# Drum-carrying mobile robot

**Who and why**
- Seasoning plants push open drums between filling, mixing and weighing by hand. They want fleets of about 20 robots that carry a drum and hand it over unaided.
- 200 robots a year. A middle-priced product.

**What it carries and how it moves**
- One open drum: 100 kg full, 368 mm across, 550 mm high.
- 1.2 m/s, on slopes up to 3%. The driven wheels must keep their grip over joints and dips of 5 mm.
- 8 hours between charges.
- A drum on or off within 10 s, with every wheel staying on the floor.
- The drum must stay in place in curves and stops.

**What it must fit**
- Stations stand on the robot's right, with roller tops 495 mm above the floor.
- At most 1,050 mm long, 900 mm wide and 200 kg empty. It turns on the spot within a 1.2 m circle.
- It follows the codes already stuck to the floors.
- Existing 48 V docks: two sprung pins on the centre line, 111 and 147 mm above the floor, 30 A.

**People, cleaning and service**
- People walk the same aisles: ISO 3691-4. From full speed it stands within 1.2 m of detecting someone.
- Drips are caught, and emptied daily without tools. The deck is wiped down wet.
- One fitter with a hoist changes the battery within an hour.

**Maker**
- A sheet-metal and machining shop. It has no press dies or injection moulds, and its deburring tumbler takes pieces up to 300 mm.

# The design

**1. Three load cases set the design**

I estimate 150 kg empty, so 250 kg laden.

- Driving: 0.5 m/s² up a 3% slope, with 1.5% rolling resistance, takes 250 × (0.5 + 0.29 + 0.15) = 235 N.
- Handing over: the full drum stands on the robot's outermost roller.
- Knock: a drum meets a stop. I take 650 N, three times the rollers' stall force.

**2. The lane lies across the travel**

A lane along the travel would make the robot turn at every station. Across it, the robot just halts alongside. The lane is 480 mm wide and opens only to the right; a fixed back stop closes the left.

Eight 54 mm rollers stand at 90 mm pitch. The drum's flat base is 352 mm across, so at least three are under it anywhere in the lane. A ninth, idle roller 400 mm from the centre narrows the gap to the station.

**3. Three pivots, and a spring for the handover**

Four castors on a rigid frame would rock on an uneven floor. Instead, each side has a rocker with a drive wheel in front and a castor behind, and the front castors share a beam. The chassis rests on three pivots. Each rocker's pivot lies 160 mm behind its wheel and 145 mm ahead of its castor, so the wheel takes 145/305 = 48% of the pivot's load, a little more or less as the castor swings.

Three free pivots alone fail in the handover. About 115 kg rests above them and holds the robot down with 154 N m about the line through the right and front pivots. A drum at 400 mm tips it with 218 N m.

A caged die spring under the beam's left side adds 208 N/mm × 7 mm × 88 mm = 128 N m, or 115 N m about that line. The first wheel then lifts with the drum at about 458 mm, or 430 mm if it runs along a guide. On a level floor the spring's cap only touches the beam.

In a handover one castor carries up to an estimated 110 kg. The castors are rated at 200 kg.

**4. Motors lie lengthwise, outside the side walls**

A 147 mm motor in line with the axle would end 86 mm from the centre, even without a gearbox. It would run through the chassis' side wall, which stands at 140 mm. So each motor lies along the robot, ahead of a 20:1 right-angle gearbox.

- Torque: 1.27 × 20 × 0.9 = 22.9 N m per wheel, against 235 N × 0.1 m / 2 = 11.8 N m.
- Speed: 3,000/20 = 150 rpm on 200 mm wheels, or 1.57 m/s.
- Peak: three times rated is 69 N m, but in braking the losses add: 3 × 1.27 × 20 / 0.9 = 85 N m. The gearbox allows 75, so before release the drives must be limited to 2.5 times rated, or 71 N m.
- Bearings: at 1.1 kN the outer 6005 takes 1.1 × 55/28 = 2.2 kN. A side force of 0.4 kN at the floor can add 0.4 × 100/28 = 1.4 kN. Its static rating is about 6.5 kN. Its dynamic rating of about 11.9 kN gives (11.9/2.2)³ = 158 million turns, or 23,000 hours at 1.2 m/s.

The axle's journal is ground to k5, because its inner rings turn under load. The pivot pins only rock, so turning is enough.

**5. One motor roller moves and holds the drum**

Eight motor rollers would need eight drivers. One drives the other seven through ribbed belts, roller to roller. It gives 2.42/0.027 = 90 N, against about 49 N to roll a drum at 5% resistance. Its 5 N m brake holds 185 N, or 1.85 m/s² along the lane. Braking acts along the rollers, where their rubber grips the drum.

On the open side a worm gear motor lifts a 5 mm plate by 49.5 mm through a crank, to 41.5 mm above the rollers. The plate weighs about 1 kg and needs 0.34 N m of the motor's 3.5. The worm holds it if power fails.

**6. The walls take the knock, not the motor**

The back stop is a 60 × 4 mm bar across 480 mm. Flat, it would see 650 × 480/4 = 78 N m on 160 mm³, or 490 MPa, which is beyond the yield of 304 stainless, about 205 MPa. A folded lip makes it 28 mm deep and brings that to about 93 MPa.

The raised plate leans on the open wall near the wall's top edge. The drum strikes 39 mm higher, so the plate's foot kicks back with about 313 N. Two acetal slides have to take that, and the open wall 650 + 313 = 963 N; the stress in both is still to be worked out.

**7. Drips end in a drawer**

A stainless pan slides under the rollers in acetal runners. It pulls right out, and magnets hold it shut. A sloping sheet covers the stop's motor and leads the last roller's drips into the pan.

The lead-in roller lies beyond the drawer, and its drips would stay in its cradle until someone wiped them up. So a tray of its own, 16 mm deep, stands on the cradle's floor. Two magnets hold it, and a finger behind its front edge draws it out.

**8. Sheet for nearly everything**

- **Chassis:** S235, laser-cut, bent, welded and powder coated. The floor is 8 mm thick so that its edge takes M4 threads for the rolled aprons, with 2 mm of steel above and below.
- **Deck:** 304 stainless, 3 to 5 mm where it carries and 1.5 mm where it covers. The drawer's front and the lead-in roller's tray are 430, which magnets hold. Sheets that are too long for the tumbler are brushed where a hand meets their edges. The rim of the drawer's pan, handled daily, still has to be.
- **Deck base:** a 670 × 12 mm aluminium disc of about 11 kg. Steel would add 22 kg.
- **Shell:** ABS, vacuum-formed in two halves with 3° of draft. Both halves share one formed shape and are trimmed differently. Screws clamp steel bushes, so the plastic can move with heat.
- **Pins, axles, rims and bearing housings:** turned. Pivot seats are milled.
- **Bought:** motors, gearboxes, castors, bearings, rollers, belts, battery and most electronics. The fuse board and the two input and output boards are made for this robot.

**9. Power, cables and people**

The battery holds 48 V × 30 Ah = 1,440 Wh, or 180 W over 8 hours. Rolling at 1.2 m/s takes 44 W at the floor. Fuse board and contactor stand between splash walls, away from castor spray. Each motor's power cable is clipped to the chassis before it crosses to its rocker. One plug joins deck and base.

A scanner in the nose starts a 1 m/s² stop: 1.2 × 0.1 + 1.2²/2 = 0.84 m. Contact edges cover nose and tail. Nothing watches the flanks or the tail at deck height. So far the robot only turns at marked places with 0.5 m free all round, slowly and after a warning, and reverses only into its dock, at 0.05 m/s. That isn't enough where people walk: before release, a scanner at each rear corner of the base must join the one in the nose, and stop turns and reversing too. Their room, slots and fields have to be worked out, and they add to the price.

**Making and assembly**

1. Weld and coat the chassis; fit the electronics.
2. Build rockers and beam on the bench. Bolt the rockers down on dowels, screw in the caged spring, then bolt the beam down over it.
3. Fit scanner, charging contacts, aprons and shell. Lower the battery in.
4. Build the deck on its disc: front rail, rollers, belts, rear rail, end walls, guides.
5. Hoist the deck on by four ears. Six M8 screws, reached between the rollers, and one plug join it.
6. Fit the housings and slide the drawer and the lead-in roller's tray in.

For service, the shell halves slide off with the deck in place, which opens the fuses. The battery needs drawer, housings and deck off; that is the price of its low, central place.

**Check against the brief**

- **100 kg drum:** to be tested. The pieces worked above hold; the open wall and the stop's slides are still to be worked out, and welds and rails need a load test.
- **1.2 m/s and 3% slope:** met; 1.57 m/s, and 11.8 of 22.9 N m.
- **Grip over 5 mm dips:** to be tested. The rockers have the travel, but the roll spring takes load off the right wheel before the chassis follows. What load it keeps on an empty robot has to be worked out.
- **8 hours:** to be tested.
- **Handover in 10 s:** to be tested. Lowering the stop takes 1.5 s and rolling off 1.7 s, plus ramps.
- **All wheels down:** to be tested. 430 mm against 400 is a thin margin on estimated masses.
- **Drum stays in place:** to be tested with wet rollers.
- **Roller height:** met, 495 mm.
- **Size:** met; 942 mm long, 812 mm wide over lead-in roller and back stop, turning in about 1,010 mm.
- **200 kg:** to be weighed. The estimate is 150 kg; a sum over the pieces gives about 172, at which each drive wheel needs 12.8 N m.
- **Floor codes:** to be tested; a camera looks down through the floor's centre.
- **Docks:** met for the heights, 111 and 147 mm; 30 A isn't shown. For long a fuse carries about 75% of its rating, so a 30 A fuse would stop at 22.5 A; the charging branch's 40 A fuse carries 40 × 0.75 = 30 A. Its holder is rated at 60 A, and its 6 mm² leads carry about 50 A in free air. That leaves the fuse no margin for the warmth inside the base, so a larger one, with leads to suit, must be chosen before release.
- **Stop within 1.2 m:** to be tested; 0.84 m, or an estimated 1.02 m if a drive fails. Wet floors are unproven.
- **ISO 3691-4:** missed so far, since flanks and tail are unwatched; the rest is to be tested.
- **Drips:** missed in part. The drawer serves the eight driven rollers, and a tray the lead-in roller. The ledge under the stop plate is wiped by hand. Before release it needs a tray that comes out without tools; room for that has still to be found.
- **Emptied without tools:** met for the drawer and the lead-in roller's tray, which only magnets hold.
- **Wiped down wet:** to be tested. The deck's circuit board has just its housing and a drip hood over it; if water reaches it, it needs a sealed box.
- **Battery within an hour:** to be tested.
- **Maker's shop:** sheet, turned and milled pieces need no press dies or injection moulds. Suppliers who form the shell and mould the tyres must still be found.
- **Price:** not costed.

The model doesn't have the changes due before release yet: it lacks the rear scanners, the tray under the stop plate, the brushed rim of the drawer's pan, the larger charging fuse with its leads, and the drives' limit of 2.5 times rated.

design.py (build123d, millimetres) builds the pieces and their assembly, and ends with product, the parts list, where each made piece names the folder of its shop programs. Its other words: bodies: what moves as one, the first standing still; joins: how the copies of a body hold; joints: a tree, each at 0 in the pose drawn; stops: copies that meet at the end of a range; loops: pins that close a linkage; couples: gears, screws, belts and cables; followers: pushed along until they touch; rolls: how it runs on the floor; springs: their two ends; cables: drawn only; order: each copy with the way it comes from, and how far; show: about six seconds of the product at work; along: threaded on before the wire is fixed; carries: the load of its use; yearly: how many are made in a year; spec: the ratings, loads, sizes and flows of such a product; drives: what moves each axis; tools: tool points with their payload; tolerances: datums, sizes and fits that matter, by piece. Part 1 of 4:

FILE: design.py
"""Floor-code guided mobile robot with a stainless roller deck for 100 kg drums. It travels along y; the lane opens toward +x."""

import math
from functools import cache

from build123d import *


SIDES = (1, -1)
LOW = (Align.CENTER, Align.CENTER, Align.MIN)
HIGH = (Align.CENTER, Align.CENTER, Align.MAX)
PITCH = {3: 0.5, 4: 0.7, 5: 0.8, 6: 1, 8: 1.25}  # ISO metric coarse
CLEAR = {3: 3.4, 4: 4.5, 5: 5.5, 6: 6.6, 8: 9}  # ISO 273 medium
WELD_NUT = {4: (9, 3.2, 6, 0.55), 5: (10, 4, 7, 0.7), 6: (11, 5, 8, 0.75), 8: (14, 6.5, 10.5, 0.8)}  # DIN 929: flats, height, pilot, its length
WELD_HOLE = {d: nut[2] for d, nut in WELD_NUT.items()}
PLATE_T, SKIN_T, END_T = 3, 1.5, 4  # sheet that carries, sheet that covers, and the two walls that stop the drum
LEAD_IN = 0.5  # chamfer on bores and shaft ends
EDGE_BREAK, SCREW_HOLE = 0.3, 12  # brushing breaks the cut edges of large sheets that a hand meets; holes under that size stay square
PLAY = 0.05  # off a pilot's diameter

# Orange shell
SHELL_T, SHELL_DRAFT, SHELL_SEAM = 3, 3, 1
SHELL_Z0, SHOULDER_Z, SHELL_Z1 = 70, 212, 241
BEVEL, BEVEL_R, SHELL_EDGE = 30, 16, 10
NOSE_R, NOSE_Y = 432, 30  # the ends are arcs about a point ahead of the middle
HALF_WIDTH, SIDE_R = 327, 2400
ARCH_R, WINDOW_R = 122, 6
BAND_Z, BAND_Y, TAIL_X = 178, 310, 165  # the black band: its top, where it ends on the sides, and the orange between the tail's panels
CHARGE_WINDOW_W, CHARGE_WINDOW_Z = 56, (92, 166)
SERVICE_Y, SERVICE_Z = (-262, -172), 146
START_Z = 186
OPENING = (440, 500, 80)  # under the disc
SHELL_SCREWS, SHELL_TAB = [(s * 175, 339) for s in SIDES], 28
SEAM_SCREW, SEAM_EDGE, KEY_HOLE = (252, 22), 14, 20  # reached through holes in the disc
BUSH_D, BUSH_L, BUSH_FLANGE, WASHER_T = 10, 5.5, (18, 1), 3  # a screw clamps its bush, and the bush squeezes a rubber washer by 0.5
SHELL_HOLE = BUSH_D + 2  # the plastic moves with heat
SKIRT_PAD, SKIRT_PAD_ALONG, SKIRT_PAD_Z = (16, 9), (28, 178), 80  # the flanks spring 1.5 over them, and pass a knock on to the aprons

# Black aprons, edges and lights
APRON_R, APRON_ANGLE, APRON_CORNER = 421, 41, 27
APRON_END, APRON_LEAN = (314, 122), 5.5
APRON_Z0, APRON_Z1, APRON_TOP = 23, 90, 188
APRON_SCREW_Z, APRON_SCREW_ANGLES, APRON_SCREW_ALONG = 29, (-36, -12, 12, 36), (25, 160)
APRON_HOLE = 4.8  # ISO 273 coarse for M4: the rolled strip meets holes that are jig-drilled in the floor plate
EDGE_T, EDGE_Z = 20, (35, 68)
EDGE_LEAD_ALONG = (15, 170)  # along the apron's side: the lead leaves the edge at its free end, and rises behind the corner
STRIP_ANGLE, STRIP_SPAN, STRIP_Z, STRIP_H, STRIP_T = 27, 24, 92, 8, 4
BASE_STOP_ANGLE, BASE_STOP_Z = 35, 138
SCAN_SLOT_HALF, SCAN_SLOT_Z = 262, (156, 172)  # the scanner sees 101 degrees each way, past the deck's front corners
SERVICE_SPOTS = [(along, z) for along in (75, 115) for z in (126, 92)]  # two buttons, the brake key and its socket: along the apron's side and up
ISOLATOR_SPOT, ISOLATOR_SIZE, ISOLATOR_WELL, ISOLATOR_HOLES = (105, 112), (62, 62, 40), (42, 8), (48, 48)  # in the opposite side
BUTTON_HOLE, LEAD_HOLE, CURVE_GAP = 16.25, 6, 0.15  # a panel nut bridges the hollow side of a curved panel

# Disc
DISC_D, DISC_Z, DISC_T = 670, 246, 12
FOAM_RING, FOAM = (480, 572, 110), (12, 7)  # a strip under the disc, squeezed to 5 round the shell's opening
SOCKET_AT, SOCKET_THREAD, SOCKET_WAY = (165, 135), (25, 1.5), 36  # the deck's socket stands on the chassis and reaches through the disc

# Wheels
WHEEL_D, WHEEL_W, TRACK, TYRE_T = 200, 44, 600, 8
AXLE_Z = WHEEL_D / 2
SPIGOT_D = 56

# Deck
DECK_X, LANE_Y, RAIL_Y = 360, 240, 283
DECK_Z0, DECK_Z1 = 340, 560
RAIL_OUT, RAIL_Z0 = RAIL_Y + PLATE_T, DISC_Z + DISC_T
FOOT_X, FOOT_W, TAPER_X = 188, 40, 268
HOUSING_Y, CORNER_Y, CREASE_X, CORNER_R = 400, 355, 195, 12
HOUSING_SCREW_Y, HOUSING_SCREW_Z = 303, (428, 469, 538)
HOUSING_GAP, FLOAT_HOLE = 2.5, BUSH_D + 0.5  # a housing is clamped at the open side; at the closed one it has this gap, and slides on bushes
LIGHT_X, LIGHT_Y, LIGHT_Z, LIGHT_SLANT = 264, 299, (374, 400), 16
LENS_T, LENS_LAP, CORNER_LIGHT_X = 3, 6, 303
DECK_STOP = (268, 324)
BEAM_X, BEAM_Z, BEAM_WINDOW = (325, 60, -190), 544, (38, 10)
GUIDE_Z0, GUIDE_SLOT, GUIDE_LIP_Z = 440, 58, 533
GUIDE_SCREW_X, GUIDE_SCREW_Z = (-280, -60, 200), 543
BAR_Z, PAD_T, PAD_CORNER = (490, 550), 6, 4
SILL_Z = 432
BAR_LIP_X, REST_LIP_X = -384, 375  # lips that stiffen the two stops
CRADLE_Y, CRADLE_X, WEDGE_Z, WEDGE_TIP = 165, 428, (410, 487), 14

# Rollers
ROLLER_D, ROLLER_PITCH, ROLLER_COUNT, ROLLER_Z = 54, 90, 8, 468
ROLLER_X = [(k - (ROLLER_COUNT - 1) / 2) * ROLLER_PITCH for k in range(ROLLER_COUNT)]
LANE_Z = ROLLER_Z + ROLLER_D / 2
LEAD_X = 400  # level with the others

# Drum
DRUM_D, DRUM_H, DRUM_T, DRUM_BEAD, DRUM_CORNER = 368, 550, 1.2, 9, 8
DRUM_X, DRUM_TURN, PAYLOAD_KG = 0, 40, 100
HANDLE_W, HANDLE_OUT, HANDLE_DROP, HANDLE_H, HANDLE_BAR = 110, 48, 68, 60, 14

# Chassis
FLOOR_Z, FLOOR_T = 25, 8
FLOOR_TOP = FLOOR_Z + FLOOR_T
WALL_X, WALL_FLANGE = 140, (186, 215)
BULK_Y, BULK_FLANGE_Y, WING_X, WING_Z = 232, 285, 200, 200
GROMMET_HOLE, GROMMET_Z, WALL_GROMMET_Y, BULK_GROMMET_X = 30, 208, 22, 119
SPLASH_X, SPLASH_END, SPLASH_Z, SPLASH_GROMMET = 100, -430, 185, (-330, 150)
DISC_SCREW_X, DISC_SCREW_Y, DISC_DOWEL_Y = 172, (-180, 0, 180), 90  # under a gap between two rollers
DOWEL_D, DOWEL_L, DOWEL_TIGHT, DOWEL_SLIP, DOWEL_FREE, DOWEL_SLOT = 6, 16, 5.97, 6.03, 6.3, 7  # ISO 2338 m6, and its holes
CAMERA_HOLE, CASTOR_HOLE, CASTOR_SWAY, WHEEL_CUT = 70, 138, 4, (225, 34, 268, 86)
GUARD_R, GUARD_X, GUARD_FOOT = 113, (268, 306), 26

# Suspension and wheel drives
ARM_T, ROCKER_X, BEAM_Y = 12, 233, 312
PIVOT_Y, PIVOT_Z = -160, AXLE_Z  # so far back that the tyres slip before the laden robot rears
SWING, BEAM_SWING = 3.5, 1.8  # 10 mm each way at a wheel and 5.6 at a front castor; the buffers meet before an apron can ground
ARM_Z0, ARM_Z1, BEAM_Z0, ARM_FLAT, ARM_GAP = 47, 153, 45, 70, 2
BUMP_D, BUMP_H, BUMP_AT = 15, 10, 57
REAR_CASTOR, FRONT_CASTOR = (180, -305), (178, BEAM_Y + ARM_T / 2)
CASTOR_D, CASTOR_W, CASTOR_TRACK, CASTOR_H, CASTOR_TRAIL = 75, 22, 36, 100, 20  # twin wheels; a side transfer puts up to 110 kg on one castor
CASTOR_HOLES, CASTOR_PLATE = (80, 60), (100, 85, 5)
PAD_SIZE, CASTOR_PAD_T = (52, 65, 43), 10
# A caged spring under the beam's closed side only touches it on a level floor, but the chassis must overcome its preload, 1450 N or 128 N m,
PLUNGER_AT, ROLL_SPRING, SPRING_FREE, SPRING_RATE = (-88, FRONT_CASTOR[1]), (25, 12.5, 44), 51, 208  # ISO 10243: outside, bore, fitted length
SHOULDER_SCREW, SHOULDER_HEAD, SHOULDER_THREAD = (8, 50), (13, 5.5, 4), (6, 11, 4.6, 2.6)  # ISO 7379: the thread with its neck
CAP_D, CAP_TOP, CAP_SPIGOT, CAP_BORES = 26, 20, (12, 20), (8.2, 14)
BIG = (25, 47, 12)  # bearing 6005: bore, outside, width
SPACER_L, SHOULDER_T, SHOULDER_D = 16, 3, 41
STACK = 2 * BIG[2] + SPACER_L
BORE_CLIP, SHAFT_CLIP = (49.5, 1.85, 1.75), (23.9, 1.3, 1.2)  # DIN 472 and DIN 471: groove, its width, the ring's thickness
SEAT_L, SEAT_R, SEAT_BEVEL, SEAT_FOOT, SEAT_SCREW_X, SEAT_SCREW_Z = 50, 32, 6, (52, 12), 42, (-12, -24, -36)  # a dowel between two screws
PIN_PILOT, PIN_HEAD, PIN_CIRCLE = 31, (56, 6), 44
HUB_PILOT, HUB_FLANGE, HUB_CIRCLE, HUB_Z = 60, (92, 8), 76, (-9, 47)
SEAL = (30, 47, 7)
HUB_X = ROCKER_X + ARM_T
AXLE_END, AXLE_FLANGE, WHEEL_CIRCLE = (20, -55), (88, 10), 72
AXLE_SEAT, AXLE_FIT = BIG[0] + 0.01, (0.002, 0.011)  # ground to ISO 286 k5: the inner rings turn under the wheel's load, and so sit tight
AXLE_RELIEF, AXLE_SLEEVE = (24.5, SHAFT_CLIP[1]), (25.3, 30)  # the grinding wheel's run-out at the shoulder; the sleeve's bore and outside
WEB_Z, RIM_BORE = (6, 14), 164
AXLE_FACE = TRACK / 2 + WEB_Z[0] - HUB_X
KEY, KEY_Z, KEY_DEPTH = (6, 28), -35, 3.5  # DIN 6885 A 6 x 6 x 28
GEARBOX, GEARBOX_SCREWS, GEARBOX_NECK, RATIO = (100, 72), 80, 85, 20
SERVO_W, SERVO_FLANGE, SERVO_SPIGOT, SERVO_CIRCLE, SERVO_SHAFT, SERVO_Z = 60, 8, 50, 70, 14, (-95, -127, -147)  # 60 mm servo flange
SERVO_NM, SERVO_RPM, GEAR_EFFICIENCY = 1.27, 3000, 0.9

# Electrics
DRIVE_AT, DRIVE_HOLES = (-145, 192), (124, 56)
CLIP_AT, CLIP_D, CLIP_T, CLIP_REACH = (-48, 162), 8, 1.2, 12  # a P-clip grips each motor's cable before it crosses to the rocker
UNIT_Z, UNIT_HOLES = 150, (124, 50)  # converter and safety controller, on the bulkheads
ANTENNA_AT = (172, 216)
BATTERY, BATTERY_Y, BATTERY_HOLES, BATTERY_FOOT = (216, 186, 176), -133, (196, 166), (20, 27)
TRAY, TRAY_Y, MOUNT_H, MOUNT_HOLES, CLINCH_HOLE = (250, 150), 110, 15, (224, 110), 5.4
COMPUTER_X, COMPUTER_HOLES, TRAY_BOARD_X = -42, (90, 122), 58
BOARD, BOARD_T, BOARD_HOLES, STANDOFF_H = (110, 80), 1.6, (100, 70), 8
IO_INPUTS, IO_LAMPS, IO_MOTOR = [(x, 33) for x in range(-35, 36, 14)], [(x, -33) for x in range(-35, 8, 14)], (21, -33)  # sockets on the board
IO_TAPS, IO_BUS, IO_SAFETY = [(x, 22) for x in range(-27, 28, 18)], [(-48, 0), (48, 0)], (38, -5)
FUSE_TERMINALS = dict(zip(("battery", "charger", "drives", "converter"), [(x, -30) for x in range(-36, 37, 24)]))
FUSE_BOARD_AT, CONTACTOR_AT, CONTACTOR_HOLES = (-40, -330), (58, -330), 56
BRIDGE, BRIDGE_HOLES, CAMERA_SCREWS = (64, 118, 60), (164, 40), 36
SCANNER_Y, SCANNER_Z, SCANNER_W, SCANNER_SCREWS, SCANNER_FEET = 382, 100, 60, 40, (44, 404)
CHARGE_BLOCK, CHARGE_Y, CHARGE_Z, CHARGE_SCREW_X = (65, 25, 140), -428, (111, 147), 20
CONTACT_HEAD, CONTACT_L, NUT_M8_H, LUG_T, LUG_L = (24, 6), 42, 6.8, 1.2, 24
DIODE_AT, SOUNDER_AT, FLANGE_HOLES = (62, -396), (0, 354), [(s * 24, 0) for s in SIDES]
RAIL_GROMMET, RAIL_BOARD, RAIL_CARD, CARD_HOLES, JUNCTION_HOLES = (305, 372), (130, 405), (-170, 402), 112, 100
HOOD = (126, 50, 32)
DECK_CLIPS = [(308, y) for y in (216, 110, -110)]  # beyond the drawer's end: one grips the loom, two the cross cables

# Inside the deck
FOOT_SCREW_X, FOOT_SCREW_Y = (-176, 0, 176), 254  # a driver passes between the rollers and beside the belts
END_SCREW_X, END_SCREW_Z, END_FLANGE_X = 339, {1: (362, 412), -1: (362, 412, 527)}, 327
RAIL_FLANGE_Y, RAIL_FLANGE_Z = 316, (414, 555)
EAR_Y, EAR_R, EAR_HOLE = 324, 18, 16  # four lifting ears under the housings take the shackles of a sling
TUBE_D, TUBE_WALL, JOURNAL_D, COLLAR_D = 50, 1.5, 15, 20
HEAD_END, HEAD_FLANGE, HEAD_SPIGOT, END_PLAY = 7, 3, 16, 0.5  # what turns ends 3 short of the end walls' flanges
PULLEY_D, PULLEY_L, RIB_PITCH, RIB_DEPTH, RIB_COUNT, BELT_RIBS, BELT_BACK = 43, 26, 2.34, 2, 9, 4, 1.4  # ISO 9982 PJ
SHAFT_TAP, MOTOR_ROLLER, MOTOR_STUB, HEX_STUB, HEX_AF, HEX_HOLE = 16, 3, 17, 10, 11, 11.4
BEAM_BARREL, END_BARREL = (12, 42, 12, 3), (8, 5, 23.5, 0.5)  # sensors: thread, ahead of the panel's back, behind it, plain nose
TORQUE_SCREWS = [(x, -34) for x in (-14, 14)]
STOP_HALF, STOP_T, STOP_Z, STOP_PAD, STOP_PLAY = 90, 5, (349, WEDGE_Z[1]), (156, 90, 4), 0.3
SLIDE_Y, SLIDE_T, SLIDE_SCREW_Y, SLIDE_SCREW_Z = (80, LANE_Y - 1), 10, (105, 215), (394, 442)  # they fill the last roller's nip to 4
GATE_AT, GATE_X, GATE_SENSE = (-30, 385), 331, 34
CRANK_R, CRANK_SWING, CRANK_HALF, CRANK_T, CRANK_Z, CRANK_PIN_L = 35, 90, 11, 8, 6, 18
FLAG_HALF, FLAG_L, RUN_ON = 4, 40, 2  # the crank runs on by 2 degrees once the flag's edge has reached a sensor's axis
GATE_HOLES, GATE_BRACKET_Y, GATE_FEET = [(x, y) for x in (-13, 35) for y in (-15, 15)], (-66, 38), [(315, y) for y in (-35, 26)]
DRIP_TOP, DRIP_KNEE, DRIP_EDGE = 450, 432, (272, 406)
NIP_GUARD_X = (-380, -340)  # fills the first roller's nip to 4.4
DRAWER_Y, DRAWER_Z, DRAWER_END, DRAWER_FRONT, DRAWER_PLAY = 255, (353, 393), 285, (272, 344, 424), 1
RUNNER_X, RUNNER_Y, RUNNER_Z, RUNNER_SCREW_X = (-322, 270), 238, (341, 367), (-286, -26, 234)
RUNNER_WEB, RUNNER_LIP = 10, (10, 8)
MAGNET, MAGNET_AT = (15, 3), (200, 410)
LEAD_TRAY_X, LEAD_TRAY_Y, LEAD_TRAY_Z, LEAD_TRAY_MAGNET = (DECK_X, CRADLE_X - 1), CRADLE_Y - 0.5, (WEDGE_Z[0] + 2 + PLATE_T, 431), (392, 120)  # on the cradle's floor, 10 under the roller


def sind(angle):
    return math.sin(math.radians(angle))


def cosd(angle):
    return math.cos(math.radians(angle))


def tand(angle):
    return math.tan(math.radians(angle))


def frame(origin, z, x=None):
    """A place whose z (and x) point the given ways."""
    return Plane(origin=origin, z_dir=z, x_dir=x).location


def block(x, y, z):
    """A box between three pairs of coordinates."""
    return Solid.make_box(*(abs(b - a) for a, b in (x, y, z)), Plane((min(x), min(y), min(z))))


def drills(places, d, depth):
    """Round tools that reach from each place along its -z."""
    return [place * Pos(0, 0, -depth) * Solid.make_cylinder(d / 2, depth) for place in places]


def bent_line(points, radii, shift=0):
    """Edges along points with an arc at each corner, shifted to the left of the way they run."""
    corners = [Vector(*p) for p in points]
    ways = [(b - a).normalized() for a, b in zip(corners, corners[1:])]
    left = [Vector(-w.Y, w.X) * shift for w in ways]
    edges, start = [], corners[0] + left[0]
    for k, r in enumerate(radii):
        reach = r * tand(ways[k].get_angle(ways[k + 1]) / 2)
        enter, leave = corners[k + 1] - ways[k] * reach + left[k], corners[k + 1] + ways[k + 1] * reach + left[k + 1]
        edges += [Edge.make_line(start, enter), Edge.make_tangent_arc(enter, ways[k], leave)]
        start = leave
    return [*edges, Edge.make_line(start, corners[-1] + left[-1])]


def fold(plane, points, t, span, radius=None):
    """Sheet whose mid-line runs through points on plane, bent at each corner, and reaching over span along the normal."""
    inner = radius if isinstance(radius, list) else [radius or t] * (len(points) - 2)
    one, other = (bent_line(points, [r + t / 2 for r in inner], s * t / 2) for s in SIDES)
    with BuildPart() as sheet:
        with BuildSketch(plane.offset(min(span))):
            with BuildLine():
                add([*one, *other])
                Line(one[0] @ 0, other[0] @ 0)
                Line(one[-1] @ 1, other[-1] @ 1)
            make_face()
        extrude(amount=abs(span[1] - span[0]), dir=plane.z_dir)
    return sheet.part


def cut_edges(sheet):
    """The edges of a sheet's outline and windows, on both of its sides and round its bends; screw holes are left out."""
    faces, edges = list(sheet.faces().sort_by(SortBy.AREA)), []
    for _ in SIDES:
        side = [faces.pop()]
        for face in side:
            for edge in face.edges().filter_by(GeomType.LINE):
                onward = [f for f in faces if edge in f.edges() and f.normal_at(edge @ 0.5).dot(face.normal_at(edge @ 0.5)) > 0.999]
                side += onward
                faces = [f for f in faces if f not in onward]
        rims = [edge for face in side for wire in (face.outer_wire(), *[w for w in face.inner_wires() if w.length > math.pi * SCREW_HOLE]) for edge in wire.edges()]
        edges += [edge for edge in rims if rims.count(edge) == 1]
    return edges


def turned(profile):
    """A solid of revolution about z from (diameter, z) corners."""
    with BuildPart() as body:
        with BuildSketch(Plane.XZ):
            Polygon(*[(d / 2, z) for d, z in profile], align=None)
        revolve(axis=Axis.Z)
    return body.part


def grid(holes, centre=(0, 0)):
    """The corners of a rectangle of holes."""
    return [(centre[0] + u * holes[0] / 2, centre[1] + v * holes[1] / 2) for u in SIDES for v in SIDES]


def ring(d, count, start=0):
    return [(d / 2 * cosd(start + k * 360 / count), d / 2 * sind(start + k * 360 / count)) for k in range(count)]


def at(points, z=0):
    return [Pos(x, y, z) for x, y in points]


def chamfered(profile, size=LEAD_IN):
    """A turned profile whose corners that carry a third number, 1, are broken by size."""
    corners = []
    for before, (d, z, *broken), after in zip([profile[-1], *profile], profile, [*profile[1:], profile[0]]):
        for other in (before, after) if broken else ():
            way = Vector((other[0] - d) / 2, other[1] - z).normalized() * size
            corners.append((d + 2 * way.X, z + way.Y))
        corners += [] if broken else [(d, z)]
    return corners


# ---------------------------------------------------------------- covers of the base


def hull(inset, bottom=SHELL_Z0):
    """The base's skin, inset from the outside: round ends with a bevel, and two gently bowed sides."""
    top, lean = SHELL_Z1 - inset, tand(SHELL_DRAFT)
    nose = lambda z: NOSE_R - inset - (z - SHELL_Z0) * lean
    side = lambda z: SIDE_R - inset - (z - SHELL_Z0) * lean
    shoulder, crease = SHOULDER_Z - inset * 0.4, NOSE_R - (SHOULDER_Z - SHELL_Z0) * lean - BEVEL - inset * 0.4
    with BuildPart() as skin:
        with BuildSketch(Plane.XZ.offset(-NOSE_Y)) as profile:
            Polygon((nose(bottom), bottom), (nose(shoulder), shoulder), (crease, top), (0, top), (0, bottom), align=None)
            fillet([v for v in profile.vertices() if v.X > 0 and v.Y > bottom + 1], BEVEL_R - inset)
        revolve(axis=Axis((0, NOSE_Y, 0), (0, 0, 1)))
        for s in SIDES:
            centre = Plane((s * (HALF_WIDTH - SIDE_R), 0, bottom - 1), x_dir=(0, 1, 0), z_dir=(0, 0, 1))
            add(Solid.make_cone(side(bottom - 1), side(top + 1), top - bottom + 2, centre), mode=Mode.INTERSECT)
        add(block((-400, 400), (-60, 600), (0, 300)), mode=Mode.INTERSECT)
        fillet([e for e in skin.edges() if abs(e.center().X) > 250 and e.center().Y > 0 and e.center().Z > bottom + 1], SHELL_EDGE - inset)
    return skin.part


SHELL_FIXINGS = [*SHELL_SCREWS, *[(s * SEAM_SCREW[0], SEAM_SCREW[1]) for s in SIDES]]


def shell_half():
    """One formed half, nose toward +y, with its wheel arches and the opening under the disc."""
    with BuildPart() as shell:
        add(hull(0))
        add(hull(SHELL_T, SHELL_Z0 - 5), mode=Mode.SUBTRACT)
        split(bisect_by=Plane.XZ.offset(-SHELL_SEAM / 2), keep=Keep.BOTTOM)
        with BuildSketch(Plane.YZ):
            with Locations((0, AXLE_Z)):
                Circle(ARCH_R)
                Rectangle(2 * ARCH_R, AXLE_Z, align=(Align.CENTER, Align.MAX))
        extrude(amount=HALF_WIDTH + 1, both=True, mode=Mode.SUBTRACT)
        with BuildSketch(Plane.XY.offset(SHELL_Z1)):
            RectangleRounded(*OPENING)
            with Locations(*SHELL_FIXINGS):
                Circle(SHELL_HOLE / 2)
        extrude(amount=2 * SHELL_T, both=True, mode=Mode.SUBTRACT)
    return shell.part


def band_window():
    """The cut for a black panel: open at the lower edge, and round both corners as far as BAND_Y."""
    with BuildPart() as window:
        with BuildSketch(Plane.YZ):
            with Locations((BAND_Y + 100, 0)):
                RectangleRounded(200, 2 * BAND_Z, WINDOW_R)
        extrude(amount=HALF_WIDTH, both=True)
    return window.part


@cache
def make_front_shell():
    with BuildPart() as shell:
        add(shell_half())
        add(band_window(), mode=Mode.SUBTRACT)
    return shell.part


@cache
def make_rear_shell():
    """Drawn nose toward +y, like the front half, and turned round in the product."""
    with BuildPart() as shell:
        add(shell_half())
        with BuildPart(mode=Mode.SUBTRACT):
            with BuildSketch(Plane.XZ):
                with Locations(*[(s * (TAIL_X + 100), 0) for s in SIDES]):
                    RectangleRounded(200, 2 * BAND_Z, WINDOW_R)
            extrude(amount=-2 * NOSE_R)
            add(band_window(), mode=Mode.INTERSECT)
        with BuildSketch(Plane.XZ.offset(-BAND_Y)):
            with Locations((0, sum(CHARGE_WINDOW_Z) / 2)):
                RectangleRounded(CHARGE_WINDOW_W, CHARGE_WINDOW_Z[1] - CHARGE_WINDOW_Z[0], WINDOW_R)
        extrude(amount=-NOSE_R, mode=Mode.SUBTRACT)
        with BuildSketch(Plane.YZ):
            with Locations((-sum(SERVICE_Y) / 2, 0)):
                RectangleRounded(SERVICE_Y[1] - SERVICE_Y[0], 2 * SERVICE_Z, WINDOW_R)
        extrude(amount=HALF_WIDTH, both=True, mode=Mode.SUBTRACT)  # the isolator's window, in the closed side
        add(drills([start_place() * Pos(0, 0, 2)], BUTTON_HOLE, 10), mode=Mode.SUBTRACT)
    return shell.part


BUSH_TOP = BUSH_L + BUSH_FLANGE[1]
BUSH_PROFILE = chamfered([(CLEAR[5], 0), (BUSH_D, 0, 1), (BUSH_D, BUSH_L), (BUSH_FLANGE[0], BUSH_L), (BUSH_FLANGE[0], BUSH_TOP), (CLEAR[5], BUSH_TOP)], 0.3)


@cache
def make_cover_bush():
    """Takes a screw's whole clamping force, so that the cover round it is held but not crushed."""
    with BuildPart() as bush:
        add(turned(BUSH_PROFILE))
    return bush.part


def start_place():
    return frame((0, NOSE_Y + NOSE_R - (START_Z - SHELL_Z0) * tand(SHELL_DRAFT), START_Z), (0, cosd(SHELL_DRAFT), sind(SHELL_DRAFT)), (1, 0, 0))


def apron_line(inset):
    """Corners and radii of the apron's plan, inset from its outer face."""
    r = APRON_R - inset
    side = Axis((APRON_END[0] - inset * cosd(APRON_LEAN), APRON_END[1] - inset * sind(APRON_LEAN), 0), (-sind(APRON_LEAN), cosd(APRON_LEAN), 0))
    apex = Vector(0, NOSE_Y + r / cosd(APRON_ANGLE))
    corner = side.intersect(Plane(apex, z_dir=(sind(APRON_ANGLE), cosd(APRON_ANGLE), 0)))
    right = [(side.position.X, side.position.Y), (corner.X, corner.Y)]
    return [*right, (0, apex.Y), *[(-x, y) for x, y in right[::-1]]], [APRON_CORNER - inset, r, APRON_CORNER - inset]


def on_nose(angle, z, inset=0):
    """A place on the apron's round end, looking out; the angle runs from +y toward +x."""
    r = APRON_R - inset
    return frame((r * sind(angle), NOSE_Y + r * cosd(angle), z), (sind(angle), cosd(angle), 0), (-cosd(angle), sind(angle), 0))


def on_side(s, along, z, inset=0):
    """A place on the apron's straight side, looking out, so far along from the wheel arch."""
    at = (s * (APRON_END[0] - along * sind(APRON_LEAN)), APRON_END[1] + along * cosd(APRON_LEAN), z)
    return frame(at, (s * cosd(APRON_LEAN), sind(APRON_LEAN), 0), (-sind(APRON_LEAN), s * cosd(APRON_LEAN), 0)) * Pos(0, 0, -inset)


def apron_screws(inset=0):
    return [*[on_nose(a, APRON_SCREW_Z, inset) for a in APRON_SCREW_ANGLES], *[on_side(s, k, APRON_SCREW_Z, inset) for s in SIDES for k in APRON_SCREW_ALONG]]


def apron(low):
    """The rolled carrier, nose toward +y; its sides are cut down to the shell's edge as far forward as low."""
    points, radii = apron_line(PLATE_T / 2)
    with BuildPart() as strip:
        add(fold(Plane.XY, points, PLATE_T, (APRON_Z0, APRON_TOP), [r - PLATE_T / 2 for r in radii]))
        along = (low - APRON_END[1]) / cosd(APRON_LEAN)
        add([on_side(s, 0, APRON_Z1) * block((-along, along), (0, APRON_TOP), (-2 * PLATE_T, PLATE_T)) for s in SIDES], mode=Mode.SUBTRACT)
        add(drills(apron_screws(-1), APRON_HOLE, 6), mode=Mode.SUBTRACT)
        add(drills([on_nose(BASE_STOP_ANGLE, BASE_STOP_Z, -1)], BUTTON_HOLE, 6), mode=Mode.SUBTRACT)
        add(drills([*[on_nose(s * STRIP_ANGLE, STRIP_Z, -1) for s in SIDES], on_side(1, EDGE_LEAD_ALONG[0], sum(EDGE_Z) / 2, -1)], LEAD_HOLE, 6), mode=Mode.SUBTRACT)
    return strip.part


def notch(x, z):
    """A cut through the apron's round end from x[0] to x[1], square to the sheet."""
    a, b = (math.degrees(math.asin(v / APRON_R)) for v in x)
    with BuildPart() as cut:
        with BuildSketch(Plane((0, NOSE_Y, 0), x_dir=(sind(b), cosd(b), 0), z_dir=(cosd(b), -sind(b), 0))):
            with Locations((APRON_R, sum(z) / 2)):
                Rectangle(20, z[1] - z[0])
        revolve(axis=Axis((0, NOSE_Y, 0), (0, 0, 1)), revolution_arc=b - a)
    return cut.part


@cache
def make_front_apron(brushed=True):
    with BuildPart() as front:
        add(apron(BAND_Y - 18))
        add(notch((-SCAN_SLOT_HALF, SCAN_SLOT_HALF), SCAN_SLOT_Z), mode=Mode.SUBTRACT)
        if brushed:
            chamfer(cut_edges(front.part), EDGE_BREAK)
    return front.part


ISOLATOR_SEAT = on_side(1, *ISOLATOR_SPOT)


@cache
def make_rear_apron(brushed=True):
    with BuildPart() as rear:
        add(apron(-SERVICE_Y[1] - 14))
        add(notch((50 - TAIL_X, TAIL_X - 50), (APRON_Z1, SHELL_Z1)), mode=Mode.SUBTRACT)
        add(drills([on_side(-1, along, z, -1) for along, z in SERVICE_SPOTS], BUTTON_HOLE, 6), mode=Mode.SUBTRACT)
        add(drills([ISOLATOR_SEAT], ISOLATOR_WELL[0], PLATE_T) + drills([ISOLATOR_SEAT * p for p in at(grid(ISOLATOR_HOLES))], CLEAR[4], PLATE_T), mode=Mode.SUBTRACT)
        if brushed:
            chamfer(cut_edges(rear.part), EDGE_BREAK)
    return rear.part


EDGE_PATH = bent_line(*apron_line(0))


def edge_length(*path):
    """The contact edge's section along a stretch of the apron's plan, about its middle height."""
    way = path[0] % 0
    with BuildPart() as edge:
        with BuildSketch(Plane(path[0] @ 0, x_dir=(way.Y, -way.X, 0), z_dir=-way)) as section:
            Rectangle(EDGE_T, EDGE_Z[1] - EDGE_Z[0], align=(Align.MIN, Align.CENTER))
            fillet(section.vertices().group_by(Axis.X)[-1], 10)
        sweep(path=Wire(path))
    return edge.part


@cache
def make_safety_edge():
    """The length on an apron's round end."""
    return edge_length(EDGE_PATH[3])


@cache
def make_side_edge():
    return edge_length(EDGE_PATH[0])


@cache
def make_edge_corner():
    """Moulded to the corner; it plugs two lengths together, and a push on it closes them."""
    return edge_length(*EDGE_PATH[1:3])


@cache
def make_light_strip():
    """Sealed flexible LED strip, as it lies on an apron; the origin is the middle of its back."""
    with BuildPart() as strip:
        with BuildSketch(Plane.XZ):
            with BuildLine():
                CenterArc((0, -APRON_R), APRON_R + STRIP_T / 2, 90 - STRIP_SPAN / 2, STRIP_SPAN)
            trace(line_width=STRIP_T)
        extrude(amount=STRIP_H / 2, both=True)
    return strip.part


# ---------------------------------------------------------------- covers of the deck

FACET = math.degrees(math.atan2(HOUSING_Y - CORNER_Y, DECK_X - CREASE_X))


def housing_line(inset, start=RAIL_Y + 0.5):
    """Corners of an end housing's plan, inset from its outer face, from the open side round to the closed one."""
    right = [(DECK_X - inset, start), (DECK_X - inset, CORNER_Y - inset * tand(45 - FACET / 2)), (CREASE_X - inset * tand(FACET / 2), HOUSING_Y - inset)]
    return [*right, *[(-x, y) for x, y in right[::-1]]]


def on_facet(s, x, z, inset=0):
    """A place on a housing's facet, looking out."""
    return frame((s * x, HOUSING_Y - (x - CREASE_X) * tand(FACET), z), (s * sind(FACET), cosd(FACET), 0), (-cosd(FACET), s * sind(FACET), 0)) * Pos(0, 0, -inset)


def housing_screws(s, out=0):
    return [frame((s * (DECK_X + out), HOUSING_SCREW_Y, z), (s, 0, 0)) for z in HOUSING_SCREW_Z]


def housing_wall(closed, brushed):
    """Drawn for the front; closed is the side whose holes slide on bushes."""
    with BuildPart() as wall:
        add(fold(Plane.XY, housing_line(SKIN_T / 2), SKIN_T, (DECK_Z0 + SKIN_T, DECK_Z1 - SKIN_T), [CORNER_R, PLATE_T, PLATE_T, CORNER_R]))
        for s in SIDES:
            with BuildSketch(Plane(on_facet(s, LIGHT_X, LIGHT_Z[0]))):  # the light's window starts with a slanted tip ...
                Polygon((0, 0), (-s * 40, 0), (-s * 40, LIGHT_Z[1] - LIGHT_Z[0]), (-s * LIGHT_SLANT, LIGHT_Z[1] - LIGHT_Z[0]), align=None)
            extrude(amount=5, both=True, mode=Mode.SUBTRACT)
            add(block((s * (LIGHT_X + 30), s * (DECK_X + 1)), (LIGHT_Y, HOUSING_Y), LIGHT_Z), mode=Mode.SUBTRACT)  # ... and runs round the corner
            add(drills(housing_screws(s), FLOAT_HOLE if s == closed else CLEAR[5], SKIN_T), mode=Mode.SUBTRACT)
        if brushed:
            chamfer(cut_edges(wall.part), EDGE_BREAK)
    return wall.part


@cache
def make_housing_wall(brushed=True):
    return housing_wall(-1, brushed)


@cache
def make_rear_housing_wall(brushed=True):
    """Turned round in the product."""
    return housing_wall(1, brushed)


def housing_plate(start):
    with BuildPart() as plate:
        with BuildSketch():
            with BuildLine():
                points = housing_line(0, start)
                add(bent_line(points, [r + SKIN_T for r in (CORNER_R, PLATE_T, PLATE_T, CORNER_R)]))
                Line(points[-1], points[0])
            make_face()
        extrude(amount=SKIN_T, dir=(0, 0, 1))
    return plate.part


@cache
def make_housing_lid(brushed=True):
    with BuildPart() as lid:
        add(housing_plate(RAIL_Y + 0.5))
        with Locations((*DECK_STOP, SKIN_T)):
            Hole(BUTTON_HOLE / 2)
        if brushed:
            chamfer(cut_edges(lid.part), EDGE_BREAK)
    return lid.part


@cache
def make_housing_floor(brushed=True):
    with BuildPart() as floor:
        add(housing_plate(RAIL_OUT + 0.5))
        with Locations(*[(s * CREASE_X, HOUSING_Y - 20, SKIN_T) for s in SIDES]):
            Hole(2)  # drains
        if brushed:
            chamfer(cut_edges(floor.part), EDGE_BREAK)
    return floor.part


@cache
def make_corner_lens():
    """Lies behind a window, round the corner at +x; turned over, it fits the other corner."""
    end, corner, _ = housing_line(SKIN_T + LENS_T / 2, LIGHT_Y - LENS_LAP)[:3]
    tip = on_facet(1, LIGHT_X - LENS_LAP, 0, SKIN_T + LENS_T / 2).position
    half = (LIGHT_Z[1] - LIGHT_Z[0]) / 2 + LENS_LAP
    with BuildPart() as lens:
        add(fold(Plane.XY, [end, corner, (tip.X, tip.Y)], LENS_T, (-half, half), CORNER_R - LENS_T))
    return lens.part


def guide_screws(s, y):
    return [frame((x, s * y, GUIDE_SCREW_Z), (0, s, 0)) for x in GUIDE_SCREW_X]


def guide_cover(brushed):
    """Hides the rollers' ends and guides the drum; drawn for the front."""
    t, face, top, back = SKIN_T, LANE_Y + SKIN_T / 2, DECK_Z1 - SKIN_T / 2, RAIL_Y - SKIN_T / 2
    closed, bend = END_T + 0.5 - DECK_X, DECK_X - 2 * t
    with BuildPart() as cover:
        add(fold(Plane.YZ, [(face, GUIDE_Z0), (face, top), (RAIL_Y - 2 * t, top)], t, (closed, bend - t)))
        add(fold(Plane.YZ, [(RAIL_Y - 10, top), (back, top), (back, GUIDE_LIP_Z)], t, (ROLLER_X[0], bend - 8)))
        add(block((bend - t, DECK_X), (LANE_Y + 3 * t, RAIL_Y - 2 * t), (DECK_Z1 - t, DECK_Z1)))
        add(fold(Plane.XY, [(bend - 20, face), (DECK_X - t / 2, face), (DECK_X - t / 2, RAIL_Y - 0.5)], t, (WEDGE_Z[1] + 0.5, DECK_Z1 - 3 * t)))
        with BuildSketch(Plane.XZ.offset(-LANE_Y)):
            with Locations(*[(x, ROLLER_Z) for x in ROLLER_X]):
                Circle(GUIDE_SLOT / 2)
                Rectangle(GUIDE_SLOT, ROLLER_D, align=(Align.CENTER, Align.MAX))
            with Locations(*[(x, BEAM_Z) for x in BEAM_X]):
                RectangleRounded(*BEAM_WINDOW, 2)
        extrude(amount=-t, mode=Mode.SUBTRACT)
        with BuildSketch(Plane.XZ.offset(-RAIL_Y)):  # the lip clears the light beams' barrels
            with Locations(*[(x, BEAM_Z - 10) for x in BEAM_X]):
                SlotCenterToCenter(20, 15, rotation=90)
        extrude(amount=t, mode=Mode.SUBTRACT)
        add(drills(guide_screws(1, RAIL_Y), WELD_HOLE[4], t), mode=Mode.SUBTRACT)
        if brushed:  # but for the lip, which lies hidden on the rail
            chamfer([e for e in cut_edges(cover.part) if e.center().Y < RAIL_Y - 2 * t + PLAY or e.center().X > bend - t], EDGE_BREAK)
    return cover.part


@cache
def make_front_guide(brushed=True):
    return guide_cover(brushed)


@cache
def make_rear_guide(brushed=True):
    with BuildPart() as cover:
        add(guide_cover(brushed))
        mirror(about=Plane.XZ, mode=Mode.REPLACE)
    return cover.part


@cache
def make_wedge_cover():
    """Closes one end of the lead-in roller; drawn for the front, about its middle height."""
    t, half = SKIN_T, (WEDGE_Z[1] - WEDGE_Z[0]) / 2
    wide, narrow = Vector(CRADLE_X - t / 2, CRADLE_Y + PLATE_T), Vector(DECK_X + WEDGE_TIP, RAIL_Y + t / 2)
    tab = [(DECK_X + t / 2, y) for y in (narrow.Y, HOUSING_SCREW_Y + 10)]
    along = (narrow - wide).normalized()
    across = Plane(wide, x_dir=Vector(0, 0, 1).cross(along), z_dir=along)  # x inward, y up
    with BuildPart() as cover:
        add(fold(across, [(80, t / 2 - half), (0, t / 2 - half), (0, half - t / 2), (80, half - t / 2)], t, (0, (narrow - wide).length - 2 * t)))
        add(block((DECK_X + 0.5, CRADLE_X + 5), (CRADLE_Y, RAIL_OUT), (-half, half)), mode=Mode.INTERSECT)
        add([block((DECK_X + 0.5, narrow.X - 2.5 * t), (RAIL_Y - WEDGE_TIP, RAIL_Y + t), (s * (half - t), s * half)) for s in SIDES])  # the flanges run on over the blunt tip
        add(fold(Plane.XY, [tuple(wide + along * 20)[:2], tuple(narrow)[:2], *tab], t, (3 * t - half, half - 3 * t)))
        add(drills([Pos(0, 0, -sum(WEDGE_Z) / 2) * p for p in housing_screws(1, t)[:2]], CLEAR[5], t), mode=Mode.SUBTRACT)
    return cover.part


@cache
def make_drum():
    """The plant's open drum, with a rolled rim and two bar handles."""
    r, rim = DRUM_D / 2, DRUM_H - DRUM_BEAD / 2
    bar_x, bar_z = r + HANDLE_OUT - HANDLE_BAR / 2, DRUM_H - HANDLE_DROP
    with BuildPart() as drum:
        Cylinder(r, rim, align=LOW)
        fillet(drum.edges().sort_by(Axis.Z)[0], DRUM_CORNER)
        for s in SIDES:
            for y in (HANDLE_W / 2, -HANDLE_W / 2):
                with BuildSketch(Plane.XZ.offset(y)):
                    with Locations((s * bar_x, bar_z)):
                        Circle(HANDLE_BAR / 2 + 1)
                    with Locations((s * (r - 14), bar_z + HANDLE_BAR / 2 + 1)):
                        Rectangle(4, HANDLE_H + 8, align=(Align.CENTER, Align.MAX))
                    make_hull()
                extrude(amount=1.5, both=True)
            with Locations((s * bar_x, 0, bar_z)):
                Cylinder(HANDLE_BAR / 2, HANDLE_W, rotation=(90, 0, 0))
        with Locations((0, 0, rim)):
            Torus(r + DRUM_BEAD / 2 - 2 * DRUM_T, DRUM_BEAD / 2)
        with BuildSketch(Plane.XZ) as room:
            with Locations((0, 2 * DRUM_T)):
                Rectangle(r - DRUM_T, DRUM_H, align=(Align.MIN, Align.MIN))
            fillet(room.vertices().group_by(Axis.X)[-1].sort_by(Axis.Y)[0], DRUM_CORNER)
        revolve(axis=Axis.Z, mode=Mode.SUBTRACT)
    return drum.part


# ---------------------------------------------------------------- chassis

FRONT, BACK = Pos(), Rot(0, 0, 180)
ENDS = (FRONT, BACK)
ROCKER_PIVOTS = {s: frame((s * (ROCKER_X - ARM_GAP), PIVOT_Y, PIVOT_Z), (s, 0, 0), (0, s, 0)) for s in SIDES}
BEAM_PIVOT = frame((0, BEAM_Y - ARM_GAP, PIVOT_Z), (0, 1, 0), (-1, 0, 0))
PIVOTS = [*ROCKER_PIVOTS.values(), BEAM_PIVOT]
UPRIGHT = Rot(-90, 0, 0)  # from a pivot's frame, whose y is up, to one whose z is up
SEAT_FLOOR = FLOOR_TOP - PIVOT_Z
SEAT_SCREWS = [Pos(s * SEAT_SCREW_X, SEAT_FLOOR, z) * UPRIGHT for s in SIDES for z in SEAT_SCREW_Z[::2]]
SEAT_DOWELS = [Pos(s * SEAT_SCREW_X, SEAT_FLOOR, SEAT_SCREW_Z[1]) * UPRIGHT for s in SIDES]
BUMPS = [Pos(s * BUMP_AT, SEAT_FLOOR, ARM_GAP + ARM_T / 2) * UPRIGHT for s in SIDES]
GUARD_SCREWS = [(x, s * (GUARD_R + GUARD_FOOT - 9)) for x in (GUARD_X[0] + 9, GUARD_X[1] - 9) for s in SIDES]
CONTACTOR_SCREWS = [(CONTACTOR_AT[0], CONTACTOR_AT[1] + s * CONTACTOR_HOLES / 2) for s in SIDES]
FLANGE_SCREWS = [(x + u, y + v) for x, y in (DIODE_AT, SOUNDER_AT) for u, v in FLANGE_HOLES]
BATTERY_SCREWS = grid(BATTERY_HOLES, (0, BATTERY_Y))
SCANNER_FOOT_SCREWS = [(s * SCANNER_FEET[0], SCANNER_FEET[1]) for s in SIDES]
CHARGE_SCREWS = [(s * CHARGE_SCREW_X, CHARGE_Y) for s in SIDES]
FLOOR_DOWELS = [p * k for p in PIVOTS for k in SEAT_DOWELS]
FLOOR_THREADS = {
    3: at(grid(BOARD_HOLES, FUSE_BOARD_AT), FLOOR_TOP),
    4: [*[p * k for p in PIVOTS for k in BUMPS], *[e * k for e in ENDS for k in at(GUARD_SCREWS, FLOOR_TOP)], *at([*grid(BRIDGE_HOLES), *grid(MOUNT_HOLES, (0, TRAY_Y)), *CONTACTOR_SCREWS, *FLANGE_SCREWS], FLOOR_TOP)],
    5: at(SCANNER_FOOT_SCREWS, FLOOR_TOP),
    6: at([*BATTERY_SCREWS, PLUNGER_AT], FLOOR_TOP),
    8: [p * k for p in PIVOTS for k in SEAT_SCREWS],
}
EDGE_THREADS, EDGE_TAP = [e * k for e in ENDS for k in apron_screws(PLATE_T)], 8


def blind(places, d, depth):
    """Tapped blind holes: the thread to depth, and the tap drill's hole with its point beyond."""
    core, end = d - PITCH[d], -depth - 3 * PITCH[d]
    tool = turned([(0, 1), (d, 1), (d, -depth), (core, -depth), (core, end), (0, end - 0.3 * core)])
    return [place * tool for place in places]


@cache
def make_floor_plate(brushed=True):
    points, radii = apron_line(PLATE_T)
    with BuildPart() as plate:
        with BuildSketch(Plane.XY.offset(FLOOR_Z)) as flat:
            with BuildLine():
                add(bent_line(points, radii))
                mirror(about=Plane.XZ)
                for x, y in (points[0], points[-1]):
                    Line((x, y), (x, -y))
            make_face()
            for s in SIDES:  # a castor that drops also sways toward its pivot
                with Locations(Pos(s * REAR_CASTOR[0], REAR_CASTOR[1] + CASTOR_SWAY / 2) * Rot(0, 0, 90), Pos(s * (FRONT_CASTOR[0] - CASTOR_SWAY / 2), FRONT_CASTOR[1])):
                    SlotCenterToCenter(CASTOR_SWAY, CASTOR_HOLE, mode=Mode.SUBTRACT)
            Circle(CAMERA_HOLE / 2, mode=Mode.SUBTRACT)
            with Locations(*CHARGE_SCREWS):
                Circle(CLEAR[6] / 2, mode=Mode.SUBTRACT)
            with Locations(*[(s * (WHEEL_CUT[2] + 50), 0) for s in SIDES]):  # for the wheels
                RectangleRounded(100, 2 * WHEEL_CUT[3], 8, mode=Mode.SUBTRACT)
            with Locations(*[(s * (WHEEL_CUT[0] + 50), (WHEEL_CUT[3] - WHEEL_CUT[1]) / 2) for s in SIDES]):  # for the rockers' ends
                RectangleRounded(100, WHEEL_CUT[3] + WHEEL_CUT[1], 8, mode=Mode.SUBTRACT)
            fillet([v for v in flat.vertices() if abs(v.X) > TRACK / 2 and abs(v.Y) < WHEEL_CUT[3] + PLAY], 4)
        extrude(amount=FLOOR_T, dir=(0, 0, 1))
        add([tool for d, places in FLOOR_THREADS.items() for tool in drills(places, d, FLOOR_T)] + drills(FLOOR_DOWELS, DOWEL_TIGHT, FLOOR_T), mode=Mode.SUBTRACT)
        if brushed:  # on the open underside, the holes' mouths too
            chamfer([*[e for e in cut_edges(plate.part) if e.center().Z > FLOOR_Z + PLAY], *plate.faces().sort_by(Axis.Z)[0].edges()], EDGE_BREAK)
        add(blind(EDGE_THREADS, 4, EDGE_TAP), mode=Mode.SUBTRACT)
    return plate.part


def on_wall(s, y, z):
    """A place on a side wall's outer face, with its y up."""
    return frame((s * WALL_X, y, z), (s, 0, 0), (0, s, 0))


def on_bulkhead(x, z):
    """A place on the front bulkhead's outer face, with its y up."""
    return frame((x, BULK_Y + PLATE_T, z), (0, 1, 0), (-1, 0, 0))


WALL_NUTS = [*grid(DRIVE_HOLES, DRIVE_AT), CLIP_AT]
WALL_DOWEL, DECK_SOCKET = Pos(DISC_SCREW_X, DISC_DOWEL_Y, DISC_Z), Pos(*SOCKET_AT, DISC_Z)

WALL_GROMMETS, BULK_GROMMETS = ([(s * off, GROMMET_Z) for s in SIDES] for off in (WALL_GROMMET_Y, BULK_GROMMET_X))
UNIT_NUTS, SHELL_NUTS = [on_bulkhead(x, z) for x, z in grid(UNIT_HOLES, (0, UNIT_Z))], at(SHELL_SCREWS, SHELL_Z1 - SHELL_T)
SEAM_NUTS = at([(SEAM_SCREW[0], s * SEAM_SCREW[1]) for s in SIDES], SHELL_Z1 - SHELL_T)


@cache
def make_side_wall():
    """The right wall; turned round, it is the left one."""
    x, top = WALL_X - PLATE_T / 2, DISC_Z - PLATE_T / 2
    with BuildPart() as wall:
        add(fold(Plane.XZ, [(x, FLOOR_TOP), (x, top), (WALL_FLANGE[0], top)], PLATE_T, (-WALL_FLANGE[1], WALL_FLANGE[1])))
        add(block((WALL_X - PLATE_T, WALL_X), (-BULK_Y, BULK_Y), (FLOOR_TOP, SHELL_Z1 - SHELL_T - 2 * PLATE_T)))
        with BuildSketch(Plane.YZ.offset(WALL_X)):
            with Locations(*WALL_GROMMETS):
                Circle(GROMMET_HOLE / 2)
        extrude(amount=-PLATE_T, mode=Mode.SUBTRACT)
        add(drills([on_wall(1, s * y, z) for s in SIDES for y, z in WALL_NUTS], WELD_HOLE[4], PLATE_T), mode=Mode.SUBTRACT)
        add(drills([Pos(DISC_SCREW_X, y, DISC_Z) for y in DISC_SCREW_Y], WELD_HOLE[8], PLATE_T), mode=Mode.SUBTRACT)
        add(drills([WALL_DOWEL], DOWEL_FREE, PLATE_T) + drills([DECK_SOCKET], SOCKET_THREAD[0] + 0.4, PLATE_T), mode=Mode.SUBTRACT)
    return wall.part


@cache
def make_bulkhead():
    y, top = BULK_Y + PLATE_T / 2, SHELL_Z1 - SHELL_T - PLATE_T / 2
    with BuildPart() as wall:
        add(fold(Plane.YZ, [(y, FLOOR_TOP), (y, top), (BULK_FLANGE_Y, top)], PLATE_T, (-WING_X, WING_X)))
        with BuildSketch(Plane.XZ.offset(-BULK_Y)):
            with Locations(*[(s * (WALL_X + 6 + 50), 0) for s in SIDES]):
                RectangleRounded(100, 2 * WING_Z, 12)
            with Locations(*BULK_GROMMETS):
                Circle(GROMMET_HOLE / 2)
        extrude(amount=-PLATE_T, mode=Mode.SUBTRACT)
        with BuildSketch(Plane.XY.offset(top)):  # tabs for the shell's screws
            for x, y in SHELL_SCREWS:
                SlotCenterPoint((x, (y + BULK_FLANGE_Y) / 2), (x, y), SHELL_TAB)
        extrude(amount=PLATE_T / 2, both=True)
        for places, d in ((UNIT_NUTS, WELD_HOLE[4]), (SHELL_NUTS, WELD_HOLE[5]), ([on_bulkhead(*ANTENNA_AT)], CLEAR[6])):
            add(drills(places, d, PLATE_T), mode=Mode.SUBTRACT)
        add(drills([Pos(0, 0, top - FLOOR_TOP + PLATE_T) * BEAM_PIVOT * k for k in SEAT_SCREWS[1::2]], 13, 2 * PLATE_T), mode=Mode.SUBTRACT)  # a driver reaches the beam's seat
    return wall.part


@cache
def make_seam_bracket():
    """Welded to the right wall, round the middle nut of the disc; it carries both shell halves at their seam."""
    with BuildPart() as bracket:
        with BuildSketch(Plane.XY.offset(SHELL_Z1 - SHELL_T)) as flat:
            with Locations((WALL_X, 0)):
                Rectangle(SEAM_SCREW[0] + SEAM_EDGE - WALL_X, 2 * (SEAM_SCREW[1] + SEAM_EDGE), align=(Align.MIN, Align.CENTER))
            fillet(flat.vertices().group_by(Axis.X)[-1], SEAM_EDGE)
            with Locations((DISC_SCREW_X, 0)):
                Circle(KEY_HOLE / 2, mode=Mode.SUBTRACT)
        extrude(amount=-PLATE_T)
        add(drills(SEAM_NUTS, WELD_HOLE[5], PLATE_T), mode=Mode.SUBTRACT)
    return bracket.part


@cache
def make_splash_wall():
    """Stands between a rear castor and the 48 V parts; x runs forward and y up."""
    with BuildPart() as wall:
        with BuildSketch() as flat:
            Polygon((SPLASH_END, FLOOR_TOP), (-BULK_Y - PLATE_T, FLOOR_TOP), (-BULK_Y - PLATE_T, SPLASH_Z), (SPLASH_END, SPLASH_Z), align=None)
            fillet(flat.vertices().group_by(Axis.X)[0].sort_by(Axis.Y)[-1], 20)
            with Locations(SPLASH_GROMMET):
                Circle(GROMMET_HOLE / 2, mode=Mode.SUBTRACT)
        extrude(amount=PLATE_T)
    return wall.part


DISC_SCREWS = [(s * DISC_SCREW_X, y) for s in SIDES for y in DISC_SCREW_Y]
DISC_DOWELS = [(s * DISC_SCREW_X, s * DISC_DOWEL_Y) for s in SIDES]
FOOT_SCREWS = [(x, s * FOOT_SCREW_Y) for s in SIDES for x in FOOT_SCREW_X]


@cache
def make_disc(brushed=True):
    """The deck's base plate and the chassis' lid: the deck lifts off with it, after six screws and one plug."""
    with BuildPart() as disc:
        Cylinder(DISC_D / 2, DISC_T, align=LOW)
        keys = grid([2 * v for v in SEAM_SCREW])  # outside the foam ring
        for points, d in ((keys, KEY_HOLE), ([SOCKET_AT], SOCKET_WAY), (DISC_SCREWS, CLEAR[8]), (DISC_DOWELS, DOWEL_TIGHT), (FOOT_SCREWS, 8)):
            with Locations(*points):
                Hole(d / 2, 2 * DISC_T)
        if brushed:
            chamfer(cut_edges(disc.part), EDGE_BREAK)
    return disc.part


@cache
def make_foam_ring():
    """Hangs from z = 0, at its free height."""
    with BuildPart() as strip:
        with BuildSketch():
            RectangleRounded(*FOAM_RING)
            offset(amount=-FOAM[0], mode=Mode.SUBTRACT)
        extrude(amount=-FOAM[1])
    return strip.part


@cache
def make_dust_guard():
    r, foot = GUARD_R + SKIN_T / 2, FLOOR_TOP + SKIN_T / 2
    with BuildPart() as guard:
        for s in SIDES:
            add(fold(Plane.YZ, [(s * r, AXLE_Z), (s * r, foot), (s * (GUARD_R + GUARD_FOOT), foot)], SKIN_T, GUARD_X))
        with BuildSketch(Plane.YZ.offset(GUARD_X[0])):
            with BuildLine():
                CenterArc((0, AXLE_Z), r, 0, 180)
            trace(line_width=SKIN_T)
        extrude(amount=GUARD_X[1] - GUARD_X[0], dir=(1, 0, 0))
        add(drills(at(GUARD_SCREWS, FLOOR_TOP + SKIN_T), CLEAR[4], SKIN_T), mode=Mode.SUBTRACT)
    return guard.part


TRAY_THREADS, TRAY_NUTS = grid(BOARD_HOLES[::-1], (TRAY_BOARD_X, 0)), grid(COMPUTER_HOLES, (COMPUTER_X, 0))


@cache
def make_tray():
    y, t = TRAY[1] / 2 - PLATE_T / 2, PLATE_T
    with BuildPart() as tray:
        add(fold(Plane.YZ, [(-y, 20), (-y, t / 2), (y, t / 2), (y, 20)], t, (-TRAY[0] / 2, TRAY[0] / 2)))
        for d, points in ((3, TRAY_THREADS), (CLINCH_HOLE, TRAY_NUTS), (CLEAR[4], grid(MOUNT_HOLES))):
            add(drills(at(points, t), d, t), mode=Mode.SUBTRACT)
    return tray.part


@cache
def make_camera_bridge():
    (x, top, w), t = BRIDGE, PLATE_T
    right = [(BRIDGE_HOLES[0] / 2 + 10, t / 2), (x, t / 2), (x, top - t / 2)]
    with BuildPart() as bridge:
        add(fold(Plane.XZ, [*right, *[(-u, v) for u, v in right[::-1]]], t, (-w / 2, w / 2)))
        add(drills([*at(grid(BRIDGE_HOLES), t), *at(grid((CAMERA_SCREWS, CAMERA_SCREWS)), top)], CLEAR[4], t), mode=Mode.SUBTRACT)
    return bridge.part


SCANNER_BACK_SCREWS = [frame((s * SCANNER_SCREWS / 2, SCANNER_Y - PLATE_T, SCANNER_Z + 22), (0, -1, 0)) for s in SIDES]


@cache
def make_scanner_bracket():
    y, z, half = SCANNER_Y - PLATE_T / 2, FLOOR_TOP + PLATE_T / 2, SCANNER_FEET[0] + 10
    with BuildPart() as bracket:
        add(fold(Plane.YZ, [(y, SCANNER_Z + 40), (y, z), (SCANNER_FEET[1] + 12, z)], PLATE_T, (-half, half)))
        add(drills(at(SCANNER_FOOT_SCREWS, FLOOR_TOP + PLATE_T), CLEAR[5], PLATE_T), mode=Mode.SUBTRACT)
        add(drills(SCANNER_BACK_SCREWS, CLEAR[4], PLATE_T), mode=Mode.SUBTRACT)
    return bracket.part


CHARGE_FEET, CHARGE_TAP = [frame((s * CHARGE_SCREW_X, 0, 0), (0, 0, -1)) for s in SIDES], 19
CHARGE_BORES, CHARGE_BORE = [frame((0, CHARGE_BLOCK[1] / 2, z - FLOOR_TOP), (0, 1, 0)) for z in CHARGE_Z], 8.2


@cache
def make_charging_block():
    with BuildPart() as insulator:
        Box(*CHARGE_BLOCK, align=LOW)
        add(drills(CHARGE_BORES, CHARGE_BORE, CHARGE_BLOCK[1]), mode=Mode.SUBTRACT)
        add(blind(CHARGE_FEET, 6, CHARGE_TAP), mode=Mode.SUBTRACT)
    return insulator.part


CONTACT_PROFILE = chamfered([(0, CONTACT_HEAD[1]), (*CONTACT_HEAD, 1), (CONTACT_HEAD[0], 0), (8, 0), (8, -CONTACT_L, 1), (0, -CONTACT_L)], 1)
CONTACT_RELIEF = (6.2, -22, -19)


@cache
def make_charging_contact():
    with BuildPart() as contact:
        add(turned(CONTACT_PROFILE))
        add(groove(8, *CONTACT_RELIEF), mode=Mode.SUBTRACT)  # the M8 thread runs out here
    return contact.part


# ---------------------------------------------------------------- rockers, beam and wheel drives


def groove(d, floor, z0, z1):
    """The ring that a groove takes out of the diameter d."""
    rim = d + math.copysign(1, d - floor)
    return turned([(rim, z0), (floor, z0), (floor, z1), (rim, z1)])


ARM_TOP = CASTOR_H + CASTOR_PAD_T  # where the arms stand on the castor pads
ROCKER_PIVOT = (PIVOT_Y, PIVOT_Z - AXLE_Z)
PIN_SCREWS, HUB_SCREWS, WHEEL_SCREWS = ring(PIN_CIRCLE, 4, 45), ring(HUB_CIRCLE, 4), ring(WHEEL_CIRCLE, 6, 30)
ROCKER_BORES = [((0, 0), HUB_PILOT), (ROCKER_PIVOT, PIN_PILOT)]
ROCKER_THREADS = [*HUB_SCREWS, *[(ROCKER_PIVOT[0] + x, ROCKER_PIVOT[1] + y) for x, y in PIN_SCREWS]]
